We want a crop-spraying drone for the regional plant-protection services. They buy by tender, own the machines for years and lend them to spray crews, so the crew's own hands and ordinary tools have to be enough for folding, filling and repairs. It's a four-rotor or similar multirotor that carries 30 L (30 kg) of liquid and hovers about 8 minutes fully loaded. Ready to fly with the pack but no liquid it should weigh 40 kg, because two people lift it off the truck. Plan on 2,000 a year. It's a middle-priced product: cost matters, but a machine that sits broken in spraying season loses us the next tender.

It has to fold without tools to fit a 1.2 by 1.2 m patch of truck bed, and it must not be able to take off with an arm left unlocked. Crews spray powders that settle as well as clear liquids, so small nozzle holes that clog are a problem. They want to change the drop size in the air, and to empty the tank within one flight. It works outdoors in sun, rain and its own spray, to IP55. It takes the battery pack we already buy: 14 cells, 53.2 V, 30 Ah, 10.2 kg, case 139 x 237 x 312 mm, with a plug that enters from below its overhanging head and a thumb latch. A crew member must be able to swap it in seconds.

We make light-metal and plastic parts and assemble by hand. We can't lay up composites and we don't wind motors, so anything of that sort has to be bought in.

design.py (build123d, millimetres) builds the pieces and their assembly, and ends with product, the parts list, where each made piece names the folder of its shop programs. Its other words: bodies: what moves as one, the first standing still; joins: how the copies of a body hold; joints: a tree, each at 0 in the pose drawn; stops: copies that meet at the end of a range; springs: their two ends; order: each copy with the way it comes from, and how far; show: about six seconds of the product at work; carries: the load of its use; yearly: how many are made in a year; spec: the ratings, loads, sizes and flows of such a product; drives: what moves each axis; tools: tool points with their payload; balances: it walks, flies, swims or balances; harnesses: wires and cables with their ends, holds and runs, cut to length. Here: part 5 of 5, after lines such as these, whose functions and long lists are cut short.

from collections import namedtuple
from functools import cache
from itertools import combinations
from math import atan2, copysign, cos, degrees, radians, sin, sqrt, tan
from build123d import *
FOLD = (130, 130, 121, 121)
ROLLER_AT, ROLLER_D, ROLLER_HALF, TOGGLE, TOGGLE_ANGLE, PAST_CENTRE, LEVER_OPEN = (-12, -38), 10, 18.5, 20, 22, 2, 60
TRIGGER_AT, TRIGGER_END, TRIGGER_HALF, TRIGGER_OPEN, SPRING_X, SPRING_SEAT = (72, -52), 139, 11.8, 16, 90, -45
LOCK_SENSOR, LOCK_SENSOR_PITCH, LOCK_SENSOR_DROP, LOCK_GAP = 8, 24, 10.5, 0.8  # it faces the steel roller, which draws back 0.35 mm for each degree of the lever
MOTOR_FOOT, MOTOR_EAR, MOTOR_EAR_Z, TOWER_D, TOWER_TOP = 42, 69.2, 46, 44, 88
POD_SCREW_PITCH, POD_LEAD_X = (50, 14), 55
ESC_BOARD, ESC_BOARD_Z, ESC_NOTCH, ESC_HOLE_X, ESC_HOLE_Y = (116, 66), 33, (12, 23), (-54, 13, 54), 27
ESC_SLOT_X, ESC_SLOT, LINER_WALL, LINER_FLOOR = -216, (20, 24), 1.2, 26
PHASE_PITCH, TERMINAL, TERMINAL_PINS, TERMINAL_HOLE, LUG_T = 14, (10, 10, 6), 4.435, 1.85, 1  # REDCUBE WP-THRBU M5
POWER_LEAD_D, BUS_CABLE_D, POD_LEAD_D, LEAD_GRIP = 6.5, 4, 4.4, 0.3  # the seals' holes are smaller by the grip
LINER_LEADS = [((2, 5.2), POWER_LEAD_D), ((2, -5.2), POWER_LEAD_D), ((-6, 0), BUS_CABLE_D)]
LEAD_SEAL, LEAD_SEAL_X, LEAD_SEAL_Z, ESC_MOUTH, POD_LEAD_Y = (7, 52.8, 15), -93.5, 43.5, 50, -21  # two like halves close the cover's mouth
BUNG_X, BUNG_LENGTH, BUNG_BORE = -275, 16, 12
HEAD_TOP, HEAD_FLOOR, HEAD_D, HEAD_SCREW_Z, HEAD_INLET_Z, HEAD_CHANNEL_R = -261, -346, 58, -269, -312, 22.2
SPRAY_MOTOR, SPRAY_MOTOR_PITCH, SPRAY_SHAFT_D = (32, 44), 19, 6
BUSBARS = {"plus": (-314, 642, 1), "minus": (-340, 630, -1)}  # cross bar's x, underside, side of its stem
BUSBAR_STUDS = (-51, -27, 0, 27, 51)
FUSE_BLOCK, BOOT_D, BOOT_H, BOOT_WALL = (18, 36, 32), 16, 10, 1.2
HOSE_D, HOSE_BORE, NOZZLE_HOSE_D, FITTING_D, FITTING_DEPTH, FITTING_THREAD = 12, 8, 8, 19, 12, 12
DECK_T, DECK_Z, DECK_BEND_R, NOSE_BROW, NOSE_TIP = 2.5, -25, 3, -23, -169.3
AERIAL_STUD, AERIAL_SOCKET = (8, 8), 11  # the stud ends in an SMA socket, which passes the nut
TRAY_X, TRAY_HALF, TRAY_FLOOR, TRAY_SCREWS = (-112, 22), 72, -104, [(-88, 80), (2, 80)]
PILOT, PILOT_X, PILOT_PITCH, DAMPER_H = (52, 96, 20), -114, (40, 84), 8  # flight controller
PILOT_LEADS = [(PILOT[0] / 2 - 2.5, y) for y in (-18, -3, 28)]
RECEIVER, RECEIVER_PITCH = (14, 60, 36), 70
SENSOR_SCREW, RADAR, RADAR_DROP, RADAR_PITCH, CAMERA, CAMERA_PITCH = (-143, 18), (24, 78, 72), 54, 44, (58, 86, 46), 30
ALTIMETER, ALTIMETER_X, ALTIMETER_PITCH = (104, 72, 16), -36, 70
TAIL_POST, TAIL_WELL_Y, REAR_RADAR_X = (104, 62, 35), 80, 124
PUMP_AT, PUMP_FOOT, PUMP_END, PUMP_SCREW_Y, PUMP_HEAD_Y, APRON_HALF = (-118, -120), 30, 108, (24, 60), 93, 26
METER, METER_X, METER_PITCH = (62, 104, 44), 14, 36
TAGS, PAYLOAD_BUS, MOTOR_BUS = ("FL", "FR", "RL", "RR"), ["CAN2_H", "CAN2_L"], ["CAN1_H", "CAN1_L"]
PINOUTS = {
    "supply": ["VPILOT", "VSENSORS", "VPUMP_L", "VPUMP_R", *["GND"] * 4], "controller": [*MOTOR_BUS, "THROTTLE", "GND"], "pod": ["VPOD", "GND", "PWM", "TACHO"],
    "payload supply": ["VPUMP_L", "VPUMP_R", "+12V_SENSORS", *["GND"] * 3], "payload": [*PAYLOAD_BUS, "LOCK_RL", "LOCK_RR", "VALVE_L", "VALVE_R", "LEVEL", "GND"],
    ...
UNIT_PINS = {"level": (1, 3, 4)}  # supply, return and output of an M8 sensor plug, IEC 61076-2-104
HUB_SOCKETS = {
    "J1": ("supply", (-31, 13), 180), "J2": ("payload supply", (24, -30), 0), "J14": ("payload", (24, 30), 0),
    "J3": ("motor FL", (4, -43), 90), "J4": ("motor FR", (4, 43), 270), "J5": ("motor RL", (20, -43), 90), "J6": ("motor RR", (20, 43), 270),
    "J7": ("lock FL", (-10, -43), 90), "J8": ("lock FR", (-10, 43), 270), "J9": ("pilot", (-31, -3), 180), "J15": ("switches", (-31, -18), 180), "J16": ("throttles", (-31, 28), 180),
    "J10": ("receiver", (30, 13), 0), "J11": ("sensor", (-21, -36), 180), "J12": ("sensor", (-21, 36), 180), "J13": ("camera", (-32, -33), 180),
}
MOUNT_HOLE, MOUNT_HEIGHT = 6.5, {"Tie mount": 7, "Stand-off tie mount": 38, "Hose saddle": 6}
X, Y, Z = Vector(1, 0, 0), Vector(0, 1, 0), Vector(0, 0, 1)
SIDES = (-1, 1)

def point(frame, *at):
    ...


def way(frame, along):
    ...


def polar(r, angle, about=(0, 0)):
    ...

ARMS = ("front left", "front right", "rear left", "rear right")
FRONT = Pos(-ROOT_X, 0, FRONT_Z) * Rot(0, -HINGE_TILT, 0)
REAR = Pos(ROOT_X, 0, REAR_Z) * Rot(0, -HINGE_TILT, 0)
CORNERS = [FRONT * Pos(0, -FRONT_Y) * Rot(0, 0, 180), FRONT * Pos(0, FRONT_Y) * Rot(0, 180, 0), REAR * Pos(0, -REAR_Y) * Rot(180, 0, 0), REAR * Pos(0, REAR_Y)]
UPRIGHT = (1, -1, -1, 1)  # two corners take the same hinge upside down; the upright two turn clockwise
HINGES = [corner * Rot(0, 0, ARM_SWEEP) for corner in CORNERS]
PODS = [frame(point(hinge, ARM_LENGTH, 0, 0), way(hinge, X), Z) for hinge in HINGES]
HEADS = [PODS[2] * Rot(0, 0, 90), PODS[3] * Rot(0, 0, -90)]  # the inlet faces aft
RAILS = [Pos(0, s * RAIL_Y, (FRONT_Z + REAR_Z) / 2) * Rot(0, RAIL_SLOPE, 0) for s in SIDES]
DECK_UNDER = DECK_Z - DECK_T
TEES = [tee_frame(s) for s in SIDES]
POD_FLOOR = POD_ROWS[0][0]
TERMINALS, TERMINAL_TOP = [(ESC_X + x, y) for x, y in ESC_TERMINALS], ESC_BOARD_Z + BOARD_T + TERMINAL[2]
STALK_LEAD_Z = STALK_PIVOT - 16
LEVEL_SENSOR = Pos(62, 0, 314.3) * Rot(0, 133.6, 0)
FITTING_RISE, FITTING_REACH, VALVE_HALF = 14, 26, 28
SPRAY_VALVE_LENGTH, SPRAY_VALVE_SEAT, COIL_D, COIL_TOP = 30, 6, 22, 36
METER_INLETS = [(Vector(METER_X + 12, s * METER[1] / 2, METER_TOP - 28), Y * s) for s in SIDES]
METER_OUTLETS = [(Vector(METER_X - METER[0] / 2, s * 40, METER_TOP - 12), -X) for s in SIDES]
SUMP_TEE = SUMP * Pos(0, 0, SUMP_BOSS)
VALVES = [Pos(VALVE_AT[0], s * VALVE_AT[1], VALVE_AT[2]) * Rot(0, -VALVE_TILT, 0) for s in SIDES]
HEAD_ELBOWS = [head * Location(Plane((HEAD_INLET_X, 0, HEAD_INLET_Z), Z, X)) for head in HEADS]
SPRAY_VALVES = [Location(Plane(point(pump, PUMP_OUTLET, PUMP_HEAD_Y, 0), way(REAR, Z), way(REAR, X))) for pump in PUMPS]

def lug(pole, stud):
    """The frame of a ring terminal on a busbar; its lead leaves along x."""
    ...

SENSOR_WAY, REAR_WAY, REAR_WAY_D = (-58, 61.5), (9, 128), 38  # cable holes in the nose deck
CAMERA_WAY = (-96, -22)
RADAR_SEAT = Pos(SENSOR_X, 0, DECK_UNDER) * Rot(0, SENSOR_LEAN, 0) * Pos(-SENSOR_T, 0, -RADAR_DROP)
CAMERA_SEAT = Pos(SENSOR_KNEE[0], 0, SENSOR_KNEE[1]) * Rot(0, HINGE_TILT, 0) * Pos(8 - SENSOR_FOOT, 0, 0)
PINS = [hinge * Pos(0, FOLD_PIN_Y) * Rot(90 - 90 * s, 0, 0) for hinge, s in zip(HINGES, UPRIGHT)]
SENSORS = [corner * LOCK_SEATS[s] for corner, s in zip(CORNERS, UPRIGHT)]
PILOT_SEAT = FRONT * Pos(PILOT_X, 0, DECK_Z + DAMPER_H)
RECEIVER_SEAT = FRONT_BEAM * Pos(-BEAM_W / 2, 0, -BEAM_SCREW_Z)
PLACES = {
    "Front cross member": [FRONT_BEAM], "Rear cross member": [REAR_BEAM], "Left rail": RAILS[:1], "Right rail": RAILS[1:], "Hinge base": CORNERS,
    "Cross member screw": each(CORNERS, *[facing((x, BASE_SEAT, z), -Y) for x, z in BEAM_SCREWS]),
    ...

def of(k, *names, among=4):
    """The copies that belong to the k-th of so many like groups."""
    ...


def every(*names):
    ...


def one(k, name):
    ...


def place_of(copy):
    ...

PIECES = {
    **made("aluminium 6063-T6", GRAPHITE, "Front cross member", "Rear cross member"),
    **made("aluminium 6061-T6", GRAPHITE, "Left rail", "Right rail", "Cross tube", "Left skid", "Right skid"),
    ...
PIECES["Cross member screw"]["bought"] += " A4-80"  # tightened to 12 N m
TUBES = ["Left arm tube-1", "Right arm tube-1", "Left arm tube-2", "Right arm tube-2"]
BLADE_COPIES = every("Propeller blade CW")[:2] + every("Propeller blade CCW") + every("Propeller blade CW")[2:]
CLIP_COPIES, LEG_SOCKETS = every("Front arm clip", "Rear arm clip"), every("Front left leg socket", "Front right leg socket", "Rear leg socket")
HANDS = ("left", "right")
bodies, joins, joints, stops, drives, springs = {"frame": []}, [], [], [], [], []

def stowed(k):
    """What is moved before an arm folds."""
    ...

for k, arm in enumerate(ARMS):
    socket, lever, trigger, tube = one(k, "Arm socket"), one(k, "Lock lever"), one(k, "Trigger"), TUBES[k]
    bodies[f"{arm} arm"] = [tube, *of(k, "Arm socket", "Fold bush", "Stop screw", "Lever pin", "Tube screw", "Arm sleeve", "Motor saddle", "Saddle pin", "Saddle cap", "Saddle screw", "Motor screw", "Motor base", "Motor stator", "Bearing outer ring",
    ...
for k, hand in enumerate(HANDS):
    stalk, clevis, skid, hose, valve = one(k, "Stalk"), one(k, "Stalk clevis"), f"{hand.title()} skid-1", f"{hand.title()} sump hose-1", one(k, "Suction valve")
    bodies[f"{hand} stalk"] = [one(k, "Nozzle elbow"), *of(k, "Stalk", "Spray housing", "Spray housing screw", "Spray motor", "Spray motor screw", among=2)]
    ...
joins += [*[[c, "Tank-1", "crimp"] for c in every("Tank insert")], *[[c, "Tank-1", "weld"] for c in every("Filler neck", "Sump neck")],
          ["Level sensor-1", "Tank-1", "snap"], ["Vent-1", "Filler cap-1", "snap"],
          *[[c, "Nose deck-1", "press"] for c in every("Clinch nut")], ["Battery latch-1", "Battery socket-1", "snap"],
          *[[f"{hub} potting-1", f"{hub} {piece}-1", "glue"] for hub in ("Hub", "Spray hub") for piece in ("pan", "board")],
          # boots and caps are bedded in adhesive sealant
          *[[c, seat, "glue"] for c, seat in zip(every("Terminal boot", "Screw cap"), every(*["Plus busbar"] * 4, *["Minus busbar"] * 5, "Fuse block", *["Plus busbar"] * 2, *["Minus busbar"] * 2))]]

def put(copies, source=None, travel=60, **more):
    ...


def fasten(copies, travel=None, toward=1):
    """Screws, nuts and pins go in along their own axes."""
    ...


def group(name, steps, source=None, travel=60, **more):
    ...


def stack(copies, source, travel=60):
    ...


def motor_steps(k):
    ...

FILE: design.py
def stalk_steps(k):
    top, across = way(HEADS[k], Z), way(PODS[k + 2], Y)
    head = (put(one(k, "Spray housing")) + put(of(k, "Spray motor", "Spray motor rotor", among=2), top, 110) + fasten(of(k, "Spray motor screw", among=2)) + stack(of(k, "Spray disc", "Disc washer", among=2), -top)
            + fasten([one(k, "Disc screw"), one(k, "Nozzle elbow")]) + put(one(k, "Stalk"), top) + fasten(of(k, "Spray housing screw", "Stalk friction washer", among=2)))
    return group(f"{HANDS[k]} stalk", head, -top) + fasten(of(k, "Stalk washer", among=2)) + put(one(k, "Stalk bolt"), across) + fasten([one(k, "Stalk nut")])


def arm_steps(k):
    top, out, back = way(PODS[k], Z), way(HINGES[k], X), way(HINGES[k], -Y)
    lever = put(one(k, "Lock lever")) + stack(of(k, "Trigger spring", "Trigger", "Lock roller"), -back) + fasten(of(k, "Trigger pin", "Roller pin"), 60)
    return (put(one(k, "Arm socket")) + fasten(of(k, "Fold bush", "Stop screw"), 30) + put(TUBES[k], out, 100) + fasten(of(k, "Tube screw")) + put(one(k, "Arm sleeve"), out, 600)
            + (fasten(of(k - 2, "Hose saddle", among=2)) if k > 1 else [])
            + group(f"{ARMS[k]} lock", lever, path=[out * 4, back * 50]) + fasten(of(k, "Lever pin"), 70)
            + put(one(k, "Cable bung"), out, 340) + put(one(k, "Controller tray"), top) + put(one(k, "Controller strap"), -top) + fasten(of(k, "Strap screw"))
            + stack(of(k, "Slot liner", "Thermal pad", "Controller gasket") + of(k, "Lead seal")[:1], top)
            + group(f"{ARMS[k]} board", put(one(k, "Motor controller board")) + put(of(k, "Board terminal"), top), top) + fasten(of(k, "Controller board screw"))
            + group(f"{ARMS[k]} motor", motor_steps(k), top) + put(one(k, "Saddle cap"), -top) + fasten(of(k, "Saddle screw")))


def pod_steps(k):
    top = way(PODS[k], Z)
    return (put(one(k, "Pod cover"), -top, 110)
            + put(one(k, "Lamp") if k < 2 else one(k - 2, "Stalk clevis"), -top) + fasten(of(k, "Pod screw", "Collar screw")) + (stalk_steps(k - 2) if k > 1 else [])
            + fasten(of(k, "Lug screw")) + group(f"{ARMS[k]} controller cover", put(one(k, "Controller cover")) + put(one(2 * k + 1, "Lead seal"), -top), top) + fasten(of(k, "Controller cover screw")))


def propeller_steps(k):
    top, washers = way(PODS[k], Z), of(k, "Friction washer")
    steps = put(one(k, "Lower hub plate")) + stack([washers[0::2], BLADE_COPIES[2 * k:2 * k + 2], washers[1::2], one(k, "Upper hub plate"), of(k, "Pivot bolt")], top) + fasten(of(k, "Pivot nut"), 20)
    return group(f"{ARMS[k]} propeller", steps, top) + fasten(of(k, "Hub screw"), 40)


def corner_steps(k):
    """A hinge base comes with its lock sensor and its pins; the rail screws draw the pins into the rail."""
    steps = put(one(k, "Hinge base")) + put(one(k, "Lock sensor"), way(CORNERS[k], -Y)) + fasten(of(k, "Lock sensor screw", "Rail pin"), 20)
    return group(f"{ARMS[k]} corner", steps, Y * SIDES[k % 2])


def beam_steps(k):
    """A cross member comes with its dowels; its screws draw them into the hinge bases."""
    return put(every("Front cross member", "Rear cross member")[k]) + fasten(of(k, "Cross member dowel", among=2))


def hub_steps(hub):
    """The board is tested, then potted."""
    return group(hub.lower(), put(f"{hub} pan-1") + put(f"{hub} board-1", DECK_UP) + put(f"{hub} potting-1", in_place="poured"), DECK_UP)


DECK_UP, SENSOR_SCREWS = way(FRONT, Z), every("Sensor screw")
order = beam_steps(1)
for k, side in enumerate(SIDES):
    order += (corner_steps(k + 2) + fasten(of(k + 2, "Cross member screw")) + put(f"{HANDS[k].title()} rail-1", Y * side) + fasten(of(k + 2, "Rail screw"), 35)
              + corner_steps(k) + fasten(of(k, "Rail screw"), 35) + (group("front cross member", beam_steps(0), Y) if side < 0 else []) + fasten(of(k, "Cross member screw")))
order += fasten(every("Rail nut"), 16) + fasten(every("Tank bush"), 30)
for k, side in enumerate(SIDES):
    order += put(CLIP_COPIES[k::2], Y * side) + put(one(k, "Battery guide"), Y * -side) + put(of(k, "Tank seat", "Tank pad", among=2), way(RAILS[k], Z)) + fasten(of(k, "Tie mount", among=2)[:3])
order += fasten(every("Clip screw", "Guide screw", "Tank seat screw"), 35) + put("Receiver-1", DECK_UP) + fasten(every("Receiver screw"), 80)
order += group("nose deck", put("Nose deck-1") + put(every("Clinch nut", "Deck grommet", "Stand-off tie mount") + every("Tie mount")[3::6] + every("Tie mount")[4::6], DECK_UP)
               + put(every("Nose rib"), -DECK_UP) + fasten(every("Rib screw")[:6])
               + group("pilot", put("Flight controller-1") + put(every("Damper"), -DECK_UP), DECK_UP) + fasten(every("Damper screw")) + hub_steps("Hub") + fasten(of(0, "Pan screw", among=2))
               + put(every("Long spacer", "Middle spacer"), DECK_UP) + fasten(every("Spacer screw")[:4]) + put("Sensor bracket-1", -DECK_UP) + fasten(every("Bracket screw"))
               + put("Camera-1", -Z) + fasten(SENSOR_SCREWS[2:4]) + put("Front radar-1", way(FRONT * RADAR_SEAT, -X)) + fasten(SENSOR_SCREWS[:2]), -DECK_UP, 100)
order += group("tail deck", put("Tail deck-1") + put(every("Tie mount")[5::6] + every("Tail rib"), -DECK_UP) + fasten(every("Rib screw")[6:])
               + [step for k in range(2) for step in put(of(k, "Pump", "Pump impeller", among=2), way(REAR, -X))] + fasten(every("Pump screw", "Spray valve", "Elbow"))
               + put(["Flow meter-1", "Rear radar-1"], -DECK_UP) + fasten(every("Flow meter screw") + SENSOR_SCREWS[6:]) + hub_steps("Spray hub") + put(every("Short spacer"), DECK_UP)
               + fasten(of(1, "Pan screw", among=2) + every("Spacer screw")[4:]), -DECK_UP, 100)
order += fasten(every("Deck screw", "Rib bolt"))
for k, hand in enumerate(HANDS):
    skid = f"{hand.title()} skid-1"
    order += group(f"{hand} skid", put(skid) + put(every("Foot")[k::2], along=skid) + fasten(of(k, "Foot washer") + of(k + 2, "Foot washer"))
                   + fasten((LEG_SOCKETS + every("Leg bolt", "Leg nut", "Foot screw", "Foot nut"))[k::2], 80), -DECK_UP, 100)
order += [step for k in range(4) for step in put(of(k, "Leg socket screw"), path=[DECK_UP * -18, Y * SIDES[k % 2] * (80 if k < 2 else -30), DECK_UP * -20])]
order += [step for k in range(2) for step in put(one(k, "Tee clamp " + "BA"[k]), way(TEES[k], Y) * SIDES[k])] + put("Cross tube-1", way(TEES[0], Y))
order += [step for k in range(2) for step in put(one(k, "Tee clamp " + "AB"[k]), way(TEES[k], Y) * -SIDES[k])] + fasten(every("Tee screw"), 80)
order += (stack(every("Socket seat", "Battery socket", "Minus busbar", "Plus busbar"), Z) + fasten(every("Socket screw", "Busbar screw")) + put("Fuse block-1", Z) + fasten(every("Terminal screw")[2:3], 40)
          + put(every("Radio aerial"), -DECK_UP, 15) + fasten(every("Aerial nut")))
for k, arm in enumerate(ARMS):
    hook = {"at": point(HINGES[k], *ROLLER_AT), "axis": way(HINGES[k], -Z), "angle": 12}
    order += group(f"{arm} arm", arm_steps(k), turn=hook, path=[way(HINGES[k], Vector(*polar(13, -74))), way(HINGES[k], Vector(*polar(100, -20)))]) + fasten(of(k, "Fold pin"), 80) + fasten(of(k, "Fold nut"))
order += fasten(every("Terminal screw")[:2] + every("Terminal screw")[3:]) + fasten(every("Terminal boot", "Screw cap"), 40) + [step for k in range(4) for step in pod_steps(k)]
order += group("nose tray", put("Nose tray-1") + put("Ground radar-1", -DECK_UP) + fasten(SENSOR_SCREWS[4:6]), -DECK_UP, 10) + fasten(every("Tray screw"))
order += group("nose shell", put("Nose shell-1") + put(every("RTK antenna"), DECK_UP) + fasten(every("Antenna nut")), DECK_UP, 160) + put("Tail cover-1", DECK_UP, 100) + fasten(every("Cover screw"), 40)
order += group("tank", put("Tank-1") + fasten(every("Filler neck", "Sump neck", "Tank insert", "Level sensor", "Strainer", "Sump seal", "Sump cap", "Sump tee", "Filler seal", "Filler cap", "Vent"), 60), Z, 450) + fasten(every("Tank screw"), 35)
# The hoses are bent by hand and pushed into their fittings
order += put(every("Pump hose"), in_place="threaded") + put(every("Suction valve"), way(VALVES[0], -X), 20) + put(every("Left sump hose", "Right sump hose"), in_place="threaded")
order += [step for k in range(4) for step in propeller_steps(k)] + put(every("Battery", "Battery latch"), Z, 400)

# ---------------------------------------------------------------- wiring and hoses
VOLTS, MOTOR_AMPS, PHASE_AMPS = 53.2, 41, 49  # at the rated 12 N m: from the battery, and rms in each phase


def socket(board, ref, **more):
    contact = {"amps": 3, "mm2": 0.34} if board in (HUB, SPRAY_HUB) else {}  # JWPF: AWG26 to AWG22
    return {"board": board, "ref": ref, "keyed": "by the length of its lead and a numbered sleeve", **contact, **more}


def end(copy, by, place, at, out, row=Y, **more):
    return {"on": copy, "by": by, "at": point(place, *at), "out": way(place, out), "row": way(place, row), **more}


def hold(place, at, along, **by):
    return {**by, "at": point(place, *at), "along": way(place, Vector(along).normalized())}


def led(place, *points, side=1):
    return [point(place, x, side * y, z) for x, y, z in points]


def run(*via, cover=None):
    return {"via": list(via), **({"cover": cover} if cover else {})}


def tied(mount, d):
    """A tie through a mount's bridge, round a bundle of that diameter."""
    return hold(place_of(mount), (0, 0, MOUNT_HEIGHT[mount.rpartition("-")[0]] + d / 2 + 0.2), X, tie=mount)


def harness(name, after, ends, runs, holds, **conductors):
    harnesses.append({"name": name, "after": after, "ends": ends, "holds": holds, "runs": runs, **conductors})


def cores(use, amps):
    """Net, pin, colour and load of each core."""
    signals = iter(("white", "yellow", "green", "blue", "grey", "orange", "violet", "brown"))
    return [(net, pin, *(("black", amps) if net == "GND" else ("red", amps) if net[:2] in ("+1", "VP", "VS") else (next(signals), min(amps, 0.1)))) for pin, net in enumerate(PINOUTS[use], 1)]


def wires(use, start, finish, size, amps):
    start_pins = dict(enumerate(UNIT_PINS.get(use, ()), 1))
    return [[net, f"{start}.{start_pins.get(pin, pin)}", f"{finish}.{pin}", f"{size} silicone {colour}", load] for net, pin, colour, load in cores(use, amps)]


def cable(kind, d, use, start, finish, amps):
    return {"kind": kind, "d": d, "from": start, "to": finish, "cores": [[net, str(pin), str(pin), colour, load] for net, pin, colour, load in cores(use, amps)]}


def lead(name, after, board, ref, use, far_end, *via, cover="twisted", size="AWG26", amps=0.5, **holds):
    """From a unit to its socket on a board."""
    harness(name, after, {"unit": far_end, "board": socket(board, ref)}, [run("unit", *via, "board", cover=cover)], holds, wires=wires(use, "unit", "board", size, amps))


def ready_made(name, after, kind, d, start, finish, *via, **holds):
    harness(name, after, {"a": start, "b": finish}, [run("a", *via, "b")], holds, cables=[{"kind": kind, "d": d, "colour": "black", "from": "a", "to": "b"}])


def sealed(x, side):
    """Silicone holds a lead in the nose deck's slot."""
    return hold(FRONT, (x, side * (SENSOR_WAY[1] - 6), DECK_Z - 1), Z, by="glue", on="Nose deck-1")


def terminal(pole, stud, **more):
    return end(f"{pole.title()} busbar-1", "ring M5", lug(pole, stud), (0, 0, 0), X, Z, **more)


def board_terminal(k, n, out, **more):
    return end(of(k, "Board terminal")[n], "ring M5", PODS[k], (*TERMINALS[n], TERMINAL_TOP), out.normalized(), Z, **more)


# Supply rails
#   VBAT: battery, 53.2 V, 240 A (160 A in loaded hover), behind its own fuse and power switch (the stop; the remote also stops the motors) -> socket -> busbars
#     -> four arm harnesses, 10 mm2, 41 A each at rated power -> motor controllers -> phase leads, 10 mm2, 49 A rms -> lift motors (sensorless, no brakes).
#     One controller may draw 103 A for seconds; the flight controller holds the sum of the four to the socket's 300 A
#   VPOD: VBAT behind a 3.15 A fuse on each motor controller -> pod lead, AWG22 -> lamp (front) or spray motor (rear)
#   VPILOT, VSENSORS, VPUMP_L, VPUMP_R: VBAT, each behind its own 3 A fuse on the plus busbar, on AWG22 or 0.34 mm2 throughout
#     VPILOT -> +12V_PILOT -> flight controller and receiver, and nothing else
#     VSENSORS -> +12V_SENSORS -> radars, flow meter, level and lock sensors; and +12V_CAMERA -> camera. Each converter limits at 1.5 A
#     VPUMP_L, VPUMP_R -> link in the rear left harness -> spray hub -> one pump and its spray valve each
#   CAN1, 500 kbit/s: flight controller to motor controllers, a star with 240 ohms at each of its four ends; a throttle pulse to each controller backs it up
#   CAN2: flight controller to radars, pumps and flow meter, by the link in the rear right harness
harnesses, HUB, SPRAY_HUB, TRUNK_D = [], "Hub board-1", "Spray hub board-1", 14.4
for k, (arm, tag) in enumerate(zip(ARMS, TAGS)):
    s, pod, controller, fitted, rear = SIDES[k % 2], PODS[k], one(k, "Motor controller board"), f"@{arm} arm", k > 1
    stud, mounts, liner = s * BUSBAR_STUDS[3 if rear else 4], of(k % 2, "Tie mount", among=2), [Vector(ESC_SLOT_X + x, y) for (x, y), _ in LINER_LEADS]
    # The controller's lugs and plug go on after the leads are through the bung and the liner
    ends = {"plus": terminal("plus", stud, after=fitted), "minus": terminal("minus", stud, after=fitted), "hub": socket(HUB, f"J{k + 3}", after=fitted),
            **{f"in {pole}": board_terminal(k, n, liner[n] - TERMINALS[n], fitted_in_place=True) for n, pole in enumerate(BUSBARS)},
            "jacket": {"on": one(k, "Slot liner"), "by": "strip", "at": point(pod, *liner[2] + Z * ESC_BOARD_Z), "along": way(pod, Z)}, "in bus": {"board": controller, "ref": "J6", "fitted_in_place": True}}
    slack = led(HINGES[k], (0, 0, 0), *[(40 + 36 * n, *polar(13, 90 * n * s)) for n in range(9)])  # drawn out of the tube as the arm folds
    cables = [cable("2x2x0.14 screened twisted-pair cable", BUS_CABLE_D, f"motor {tag}", "hub", "jacket", 0.05)]
    holds = {"tube": hold(pod, (BUNG_X, 0, 0), X, by=one(k, "Cable bung")),
             **{f"{name} seal": hold(pod, at + Z * (LINER_FLOOR - 2), Z, by=one(k, "Slot liner")) for name, at in zip(BUSBARS, liner)}}
    if rear:
        holds |= {"nose": hold(FRONT, (8, s * 124, -8), (0.2, s * 0.3, -1)), **{name: tied(mount, TRUNK_D) | {"after": fitted} for name, mount in zip(("rail front", "rail rear"), mounts)}}
        ends |= {"link": socket(HUB, "J2" if s < 0 else "J14", after=fitted), "payload": socket(SPRAY_HUB, "J1" if s < 0 else "J9", after=fitted)}
        cables.append(cable("6x0.34 cable", 5.6, "payload supply", "link", "payload", 2) if s < 0 else cable("4x2x0.14 twisted-pair cable", 5.2, "payload", "link", "payload", 0.05))
        runs = [run("plus", 130, *led(FRONT, (4, 70, 50), (4, 110, 28), side=s), "nose"), run("minus", 150, *led(FRONT, (-62, 62, 40), (-45, 95, 24), (-8, 114, 18), side=s), "nose"),
                run("hub", 130, *led(FRONT, (-12, 60, 28), (-2, 100, 22), side=s), "nose"), run("link", 145, *led(FRONT, (0, 55, 32), (8, 100, 22), side=s), "nose"),
                run("nose", 150, *led(FRONT, (20, 131, -42), (52, 148, -54), (80, 167, -57), side=s), "rail front", 272, "rail rear",
                    868, *led(REAR, (-112, 146, -44), (-70, 110, -46), (-28, 84, -42), (2, 84, -14), (2, 120, 0), side=s), *slack, "tube", cover="braid"),
                run("rail rear", 415, *led(REAR, (-120, 140, -50), (-70, 88, -46), (-15, 62, -32), (25, 45, 12), (58, 24, 30), side=s), "payload")]
    else:
        holds["nose"] = tied(one(k, "Stand-off tie mount"), TRUNK_D) | {"after": fitted}
        runs = [run("plus", 100, "nose"), run("minus", 105, "nose"), run("hub", 135, *led(FRONT, (-29, 60, 28), (-24, 105, 30), side=s), "nose"),
                run("nose", 566, *led(FRONT, (2, 205, 0), side=s), *slack, "tube", cover="braid")]
    runs += [*[run("tube", 79, f"{pole} seal", 32, f"in {pole}") for pole in BUSBARS], run("tube", 77, *led(pod, liner[2] + Z * (LINER_FLOOR - 5)), "jacket"), run("jacket", 30, "in bus", cover="twisted")]
    tails = [[f"{net}>THROTTLE" if tag in net else net, *rest] for net, *rest in wires(f"motor {tag}", "jacket", "in bus", "AWG26", 0.05)]
    harness(f"{arm} arm", f"@{arm} board", ends, runs, holds, cables=cables,
            wires=[[net, f"{pole}.1", f"in {pole}.1", f"10 mm2 silicone {colour}", MOTOR_AMPS + 2] for net, pole, colour in (("VBAT", "plus", "red"), ("GND", "minus", "black"))] + tails)

    for n, phase in enumerate("UVW"):
        y = (n - 1) * PHASE_PITCH
        harness(f"{arm} phase {phase}", one(k, "Saddle cap"), {"motor": end(one(k, "Motor stator"), "lead", pod, (-54, y, MOTOR_FOOT + 4), -X), "board": board_terminal(k, n + 2, X)},
                [run("motor", 41, "seal", 25, "board")], {"seal": hold(pod, (LEAD_SEAL_X, y, LEAD_SEAL_Z), X, by=one(2 * k, "Lead seal"))}, wires=[[phase, "motor.1", "board.1", "10 mm2 silicone black", PHASE_AMPS]])

    in_pod = [*led(pod, (POD_LEAD_X + 1, 0, -22), (52, 4, 18), (44, -6, 36)), "rim", 145, *led(pod, (21, -43, 37), (-20, -45, 37)), "seal", 55, *led(pod, (-122, -25, 56))]
    pod_holds = {"rim": hold(pod, (*polar(41, -30), MOTOR_FOOT - 2.6), polar(1, -120), tie=one(k, "Motor base"), after=one(k, "Saddle cap")),  # looped through an air hole before the cover goes on
                 "seal": hold(pod, (LEAD_SEAL_X, POD_LEAD_Y, LEAD_SEAL_Z), X, by=one(2 * k, "Lead seal"))}
    if rear:
        lead(f"{arm} spray motor", f"@{HANDS[k - 2]} stalk", controller, "J7", "pod", end(one(k - 2, "Spray motor"), "lead", pod, (0, 0, HEAD_FLOOR + 3 + SPRAY_MOTOR[1]), Z),
             405, *led(pod, (0, 0, -125), (15, 0, STALK_LEAD_Z), (45, 0, -92), (POD_LEAD_X + 2, 0, -60)), *in_pod, cover="sleeve", size="AWG22", amps=1.9, **pod_holds)
        lock_way, lock_holds = [180, *led(REAR, (-18, 128, 14), (-8, 95, 24), (45, 52, 22), side=s)], {}
    else:
        lead(f"{arm} lamp", one(k, "Lamp"), controller, "J7", "pod", end(one(k, "Lamp"), "lead", pod, (POD_LEAD_X, 0, POD_FLOOR), Z), 98, *in_pod, cover="sleeve", size="AWG22", amps=0.1, **pod_holds)
        lock_way, lock_holds = [150, *led(FRONT, (18, 190, 14), (10, 170, -8), (-25, 128, -12), side=s), "deck", 90, *led(FRONT, (-44, 62, 14), side=s)], {"deck": tied(mounts[3], 2.3)}
    lead(f"{arm} lock", fitted, SPRAY_HUB if rear else HUB, f"J{k + 4 if rear else k + 7}", f"lock {tag}",
         end(one(k, "Lock sensor"), "lead", SENSORS[k], (-LOCK_SENSOR / 2, 0, -LOCK_SENSOR_DROP), -X), *lock_way, amps=0.02, **lock_holds)

FUSED_AMPS = (0.25, 0.45, 2, 2)
harness("hub supply", "Fuse block-1", {"fuses": end("Fuse block-1", "lead", lug("plus", 0), (FUSE_BLOCK[0] / 2, -12, 12), X), "minus": terminal("minus", 0), "hub": socket(HUB, "J1")},
        [run("fuses", 100, *led(FRONT, (-58, 13, 62), (-67, 14, 35)), "hub", cover="sleeve"), run("minus", 68, *led(FRONT, (-66, 6, 35)), "hub")], {},  # the four returns share one 1.5 mm2 barrel
        wires=[[net, "minus.1" if net == "GND" else f"fuses.{pin}", f"hub.{pin}", f"AWG22 silicone {colour}", amps] for (net, pin, colour, _), amps in zip(cores("supply", 0), 2 * FUSED_AMPS)])
for at, ref in zip(PILOT_LEADS, ("J15", "J9", "J16")):
    use = HUB_SOCKETS[ref][0]
    lead(f"flight controller {use}", "@nose deck", HUB, ref, use, end("Flight controller-1", "lead", PILOT_SEAT, (*at, PILOT[2] + 3), Z), 65, *led(FRONT, (-78, at[1], 24)))
lead("receiver", "@nose deck", HUB, "J10", "receiver", end("Receiver-1", "lead", RECEIVER_SEAT, (-RECEIVER[0] + 4, 14, RECEIVER[2] - 5), Z), 60, *led(FRONT, (9, 14, 25)))
lead("front radar", "@nose tray", HUB, "J11", "sensor", end("Front radar-1", "lead", FRONT * RADAR_SEAT, (0, 0, 0), X),
     140, *led(FRONT, (-108, 0, -80), (-68, -35, -65)), "slot", 80, *led(FRONT, (-55, -47, 18)), cover="sleeve", slot=sealed(-53, -1))
lead("ground radar", "@nose tray", HUB, "J12", "sensor", end("Ground radar-1", "lead", FRONT, (ALTIMETER_X, 0, TRAY_FLOOR), Z),
     108, *led(FRONT, (-48, 35, -62)), "slot", 80, *led(FRONT, (-56, 47, 18)), slot=sealed(-57, 1))
lead("camera", "@nose tray", HUB, "J13", "camera", end("Camera-1", "lead", FRONT * CAMERA_SEAT, (CAMERA[0] - 12, CAMERA_WAY[1], -18), X),
     145, *led(FRONT, (*CAMERA_WAY, TRAY_FLOOR), (-80, -42, -62)), "slot", 85, *led(FRONT, (-66, -45, 18)), cover="sleeve", amps=0.7, slot=sealed(-64, -1))
lead("flow meter", "@tail deck", SPRAY_HUB, "J4", "sensor", end("Flow meter-1", "lead", REAR, (METER_X, 0, DECK_UNDER), Z), 90, *led(REAR, (36, 0, 18)))
lead("rear radar", "@tail deck", SPRAY_HUB, "J5", "sensor", end("Rear radar-1", "lead", REAR, (REAR_RADAR_X, 0, DECK_UNDER), Z), 85, *led(REAR, (106, 0, 16)))
lead("level sensor", "@tail deck", SPRAY_HUB, "J8", "level", end("Level sensor-1", "M8 3", LEVEL_SENSOR, (-13, 0, 8), -X, after="@tank"),
     440, *led(REAR, (-150, 0, -128), (-90, 0, -146), (-48, 8, -100), (-20, 30, -52), (4, 38, -30), (25, 26, 18), (62, 5, 24)), cover="sleeve", amps=0.02)

for k, (hand, s) in enumerate(zip(HANDS, SIDES)):
    mounts, saddles = of(k, "Tie mount", among=2), of(k, "Hose saddle", among=2)
    ready_made(f"{hand} RTK antenna", "@nose tray", "coax RG316", 2.5, end("Flight controller-1", "SMA", PILOT_SEAT, (0, s * (PILOT[1] / 2 + 3), 11), Y * s, X),
               end(one(k, "RTK antenna"), "SMA", PLACES["RTK antenna"][k], (0, 0, -10), -Z), 48, "deck", 220, *led(FRONT, (-92, 136, -4), (-50, 142, 30), (5, 152, 52), side=s), deck=tied(mounts[4], 2.5))
    ready_made(f"{hand} aerial", one(k, "Aerial nut"), "coax RG178", 1.8, end(one(k, "Radio aerial"), "SMA", PLACES["Radio aerial"][k], (0, 0, AERIAL_SOCKET), Z),
               end("Receiver-1", "SMA", RECEIVER_SEAT, (-RECEIVER[0] / 2, s * (RECEIVER[1] / 2 + 3), 20), Y * s, X), 150, *led(FRONT, (-36, 140, 10), (-12, 95, -10), (20, 68, -4), side=s))
    harness(f"{hand} pump", "@tail deck", {"pump": end(one(k, "Pump"), "lead", REAR, (PUMP_AT[0], s * 40, PUMP_AT[1] + 23), Z), "pump plug": socket(SPRAY_HUB, f"J{k + 2}"),
                                           "valve": end(one(k, "Spray valve"), "lead", SPRAY_VALVES[k], (COIL_TOP, 0, SPRAY_VALVE_LENGTH / 2), X), "valve plug": socket(SPRAY_HUB, f"J{k + 10}")},
            [run("pump", 140, *led(REAR, (-85, 40, -50), side=s), "deck", 140, *led(REAR, (16, 42, -32), (22, 42, -5), (38, 30, 20), side=s), "pump plug", cover="sleeve"),
             run("valve", 115, *led(REAR, (-66, 72, -62), (-55, 42, -40), side=s), "deck", cover="sleeve"), run("deck", 135, *led(REAR, (12, 38, -32), (20, 34, -5), (38, 18, 18), side=s), "valve plug", cover="sleeve")],
            {"deck": tied(mounts[5], 5.6)}, wires=wires(f"pump {'LR'[k]}", "pump", "pump plug", "AWG22", 1.9) + wires(f"valve {'LR'[k]}", "valve", "valve plug", "AWG22", 0.1))
    ready_made(f"{hand} pressure hose", "@tail deck", "black PU hose 12x8", HOSE_D, end(one(k, "Spray valve"), "fitting", SPRAY_VALVES[k], (0, 0, SPRAY_VALVE_LENGTH), Z),
               end("Flow meter-1", "fitting", REAR, *METER_INLETS[k], X), 116)
    ready_made(f"{hand} nozzle hose", f"@{hand} stalk", "black PU hose 8x6", NOZZLE_HOSE_D, end("Flow meter-1", "fitting", REAR, *METER_OUTLETS[k]),
               end(one(k, "Nozzle elbow"), "fitting", HEAD_ELBOWS[k], (FITTING_REACH, 0, FITTING_RISE), X),
               165, *led(REAR, (-48, 52, -71), (-70, 100, -60), side=s), "rail", 245, *led(REAR, (-42, 208, -52), (22, 244, -42), (80, 268, -33), side=s), "root", 132, "inner", 122, "outer",
               505, *led(PODS[k + 2], (-160, 46, -4), (-55, 54, -14), (-6, 46, -70), side=-s),
               **{name: tied(mount, NOZZLE_HOSE_D) for name, mount in zip(("rail", "root", "inner", "outer"), (mounts[2], *saddles))})


TURNS = 1080
SPIN = {f"{arm} rotor": -TURNS * s for arm, s in zip(ARMS, UPRIGHT)}
show = [{"move": {**SPIN, **{f"{hand} {axis}": -2 * TURNS for hand in HANDS for axis in ("spray disc", "pump")}}, "seconds": 3.5, "steady": True},
        {"move": {joint: angle + SPIN.get(joint, 0) for k in range(4) for joint, angle in stowed(k).items()}, "seconds": 1},
        {"move": {f"{arm} trigger": TRIGGER_OPEN for arm in ARMS}, "seconds": 0.2}, {"move": {f"{arm} lever": LEVER_OPEN for arm in ARMS}, "seconds": 0.4},
        {"move": {f"{arm} fold": angle for arm, angle in zip(ARMS, FOLD)}, "seconds": 1.6}]

product = {
    "name": "Agricultural spraying quadcopter drone, 30 L",
    "yearly": 2000,
    "pieces": PIECES, "bodies": bodies, "joins": joins, "joints": joints, "stops": stops, "springs": springs, "drives": drives,
    "tools": [{"on": "Tank-1", "at": [50, 0, 560], "payload_kg": 30}],
    "carries": [{"on": ["Tank-1"], "newtons": 300}],
    "balances": True,
    "harnesses": harnesses, "order": order, "show": show,
    # The speed is that of loaded hover. Nose and tail are fairings that drain: all that is live under them is potted, coated or booted, and plugs by sealed plugs
    "spec": {"grams": 40000, "size": [None, None, 770], "volts": 53.2, "watts": 8700, "run_hours": 0.13, "ip": 55, "use": "outdoor", "rpm": 1700,
             "flows": [*[{"of": "water", "bar": 0.05, "in": point(SUMP_TEE, 0, 0, -4), "out": point(valve, 0, 0, SPRAY_VALVE_LENGTH - 2), "bore": 5} for valve in SPRAY_VALVES],
                       *[{"of": "water", "bar": 0.5, "in": point(elbow, FITTING_REACH - 2, 0, FITTING_RISE), "out": point(head, HEAD_CHANNEL_R, 0, HEAD_FLOOR + 2), "bore": 3} for elbow, head in zip(HEAD_ELBOWS, HEADS)]]},
}
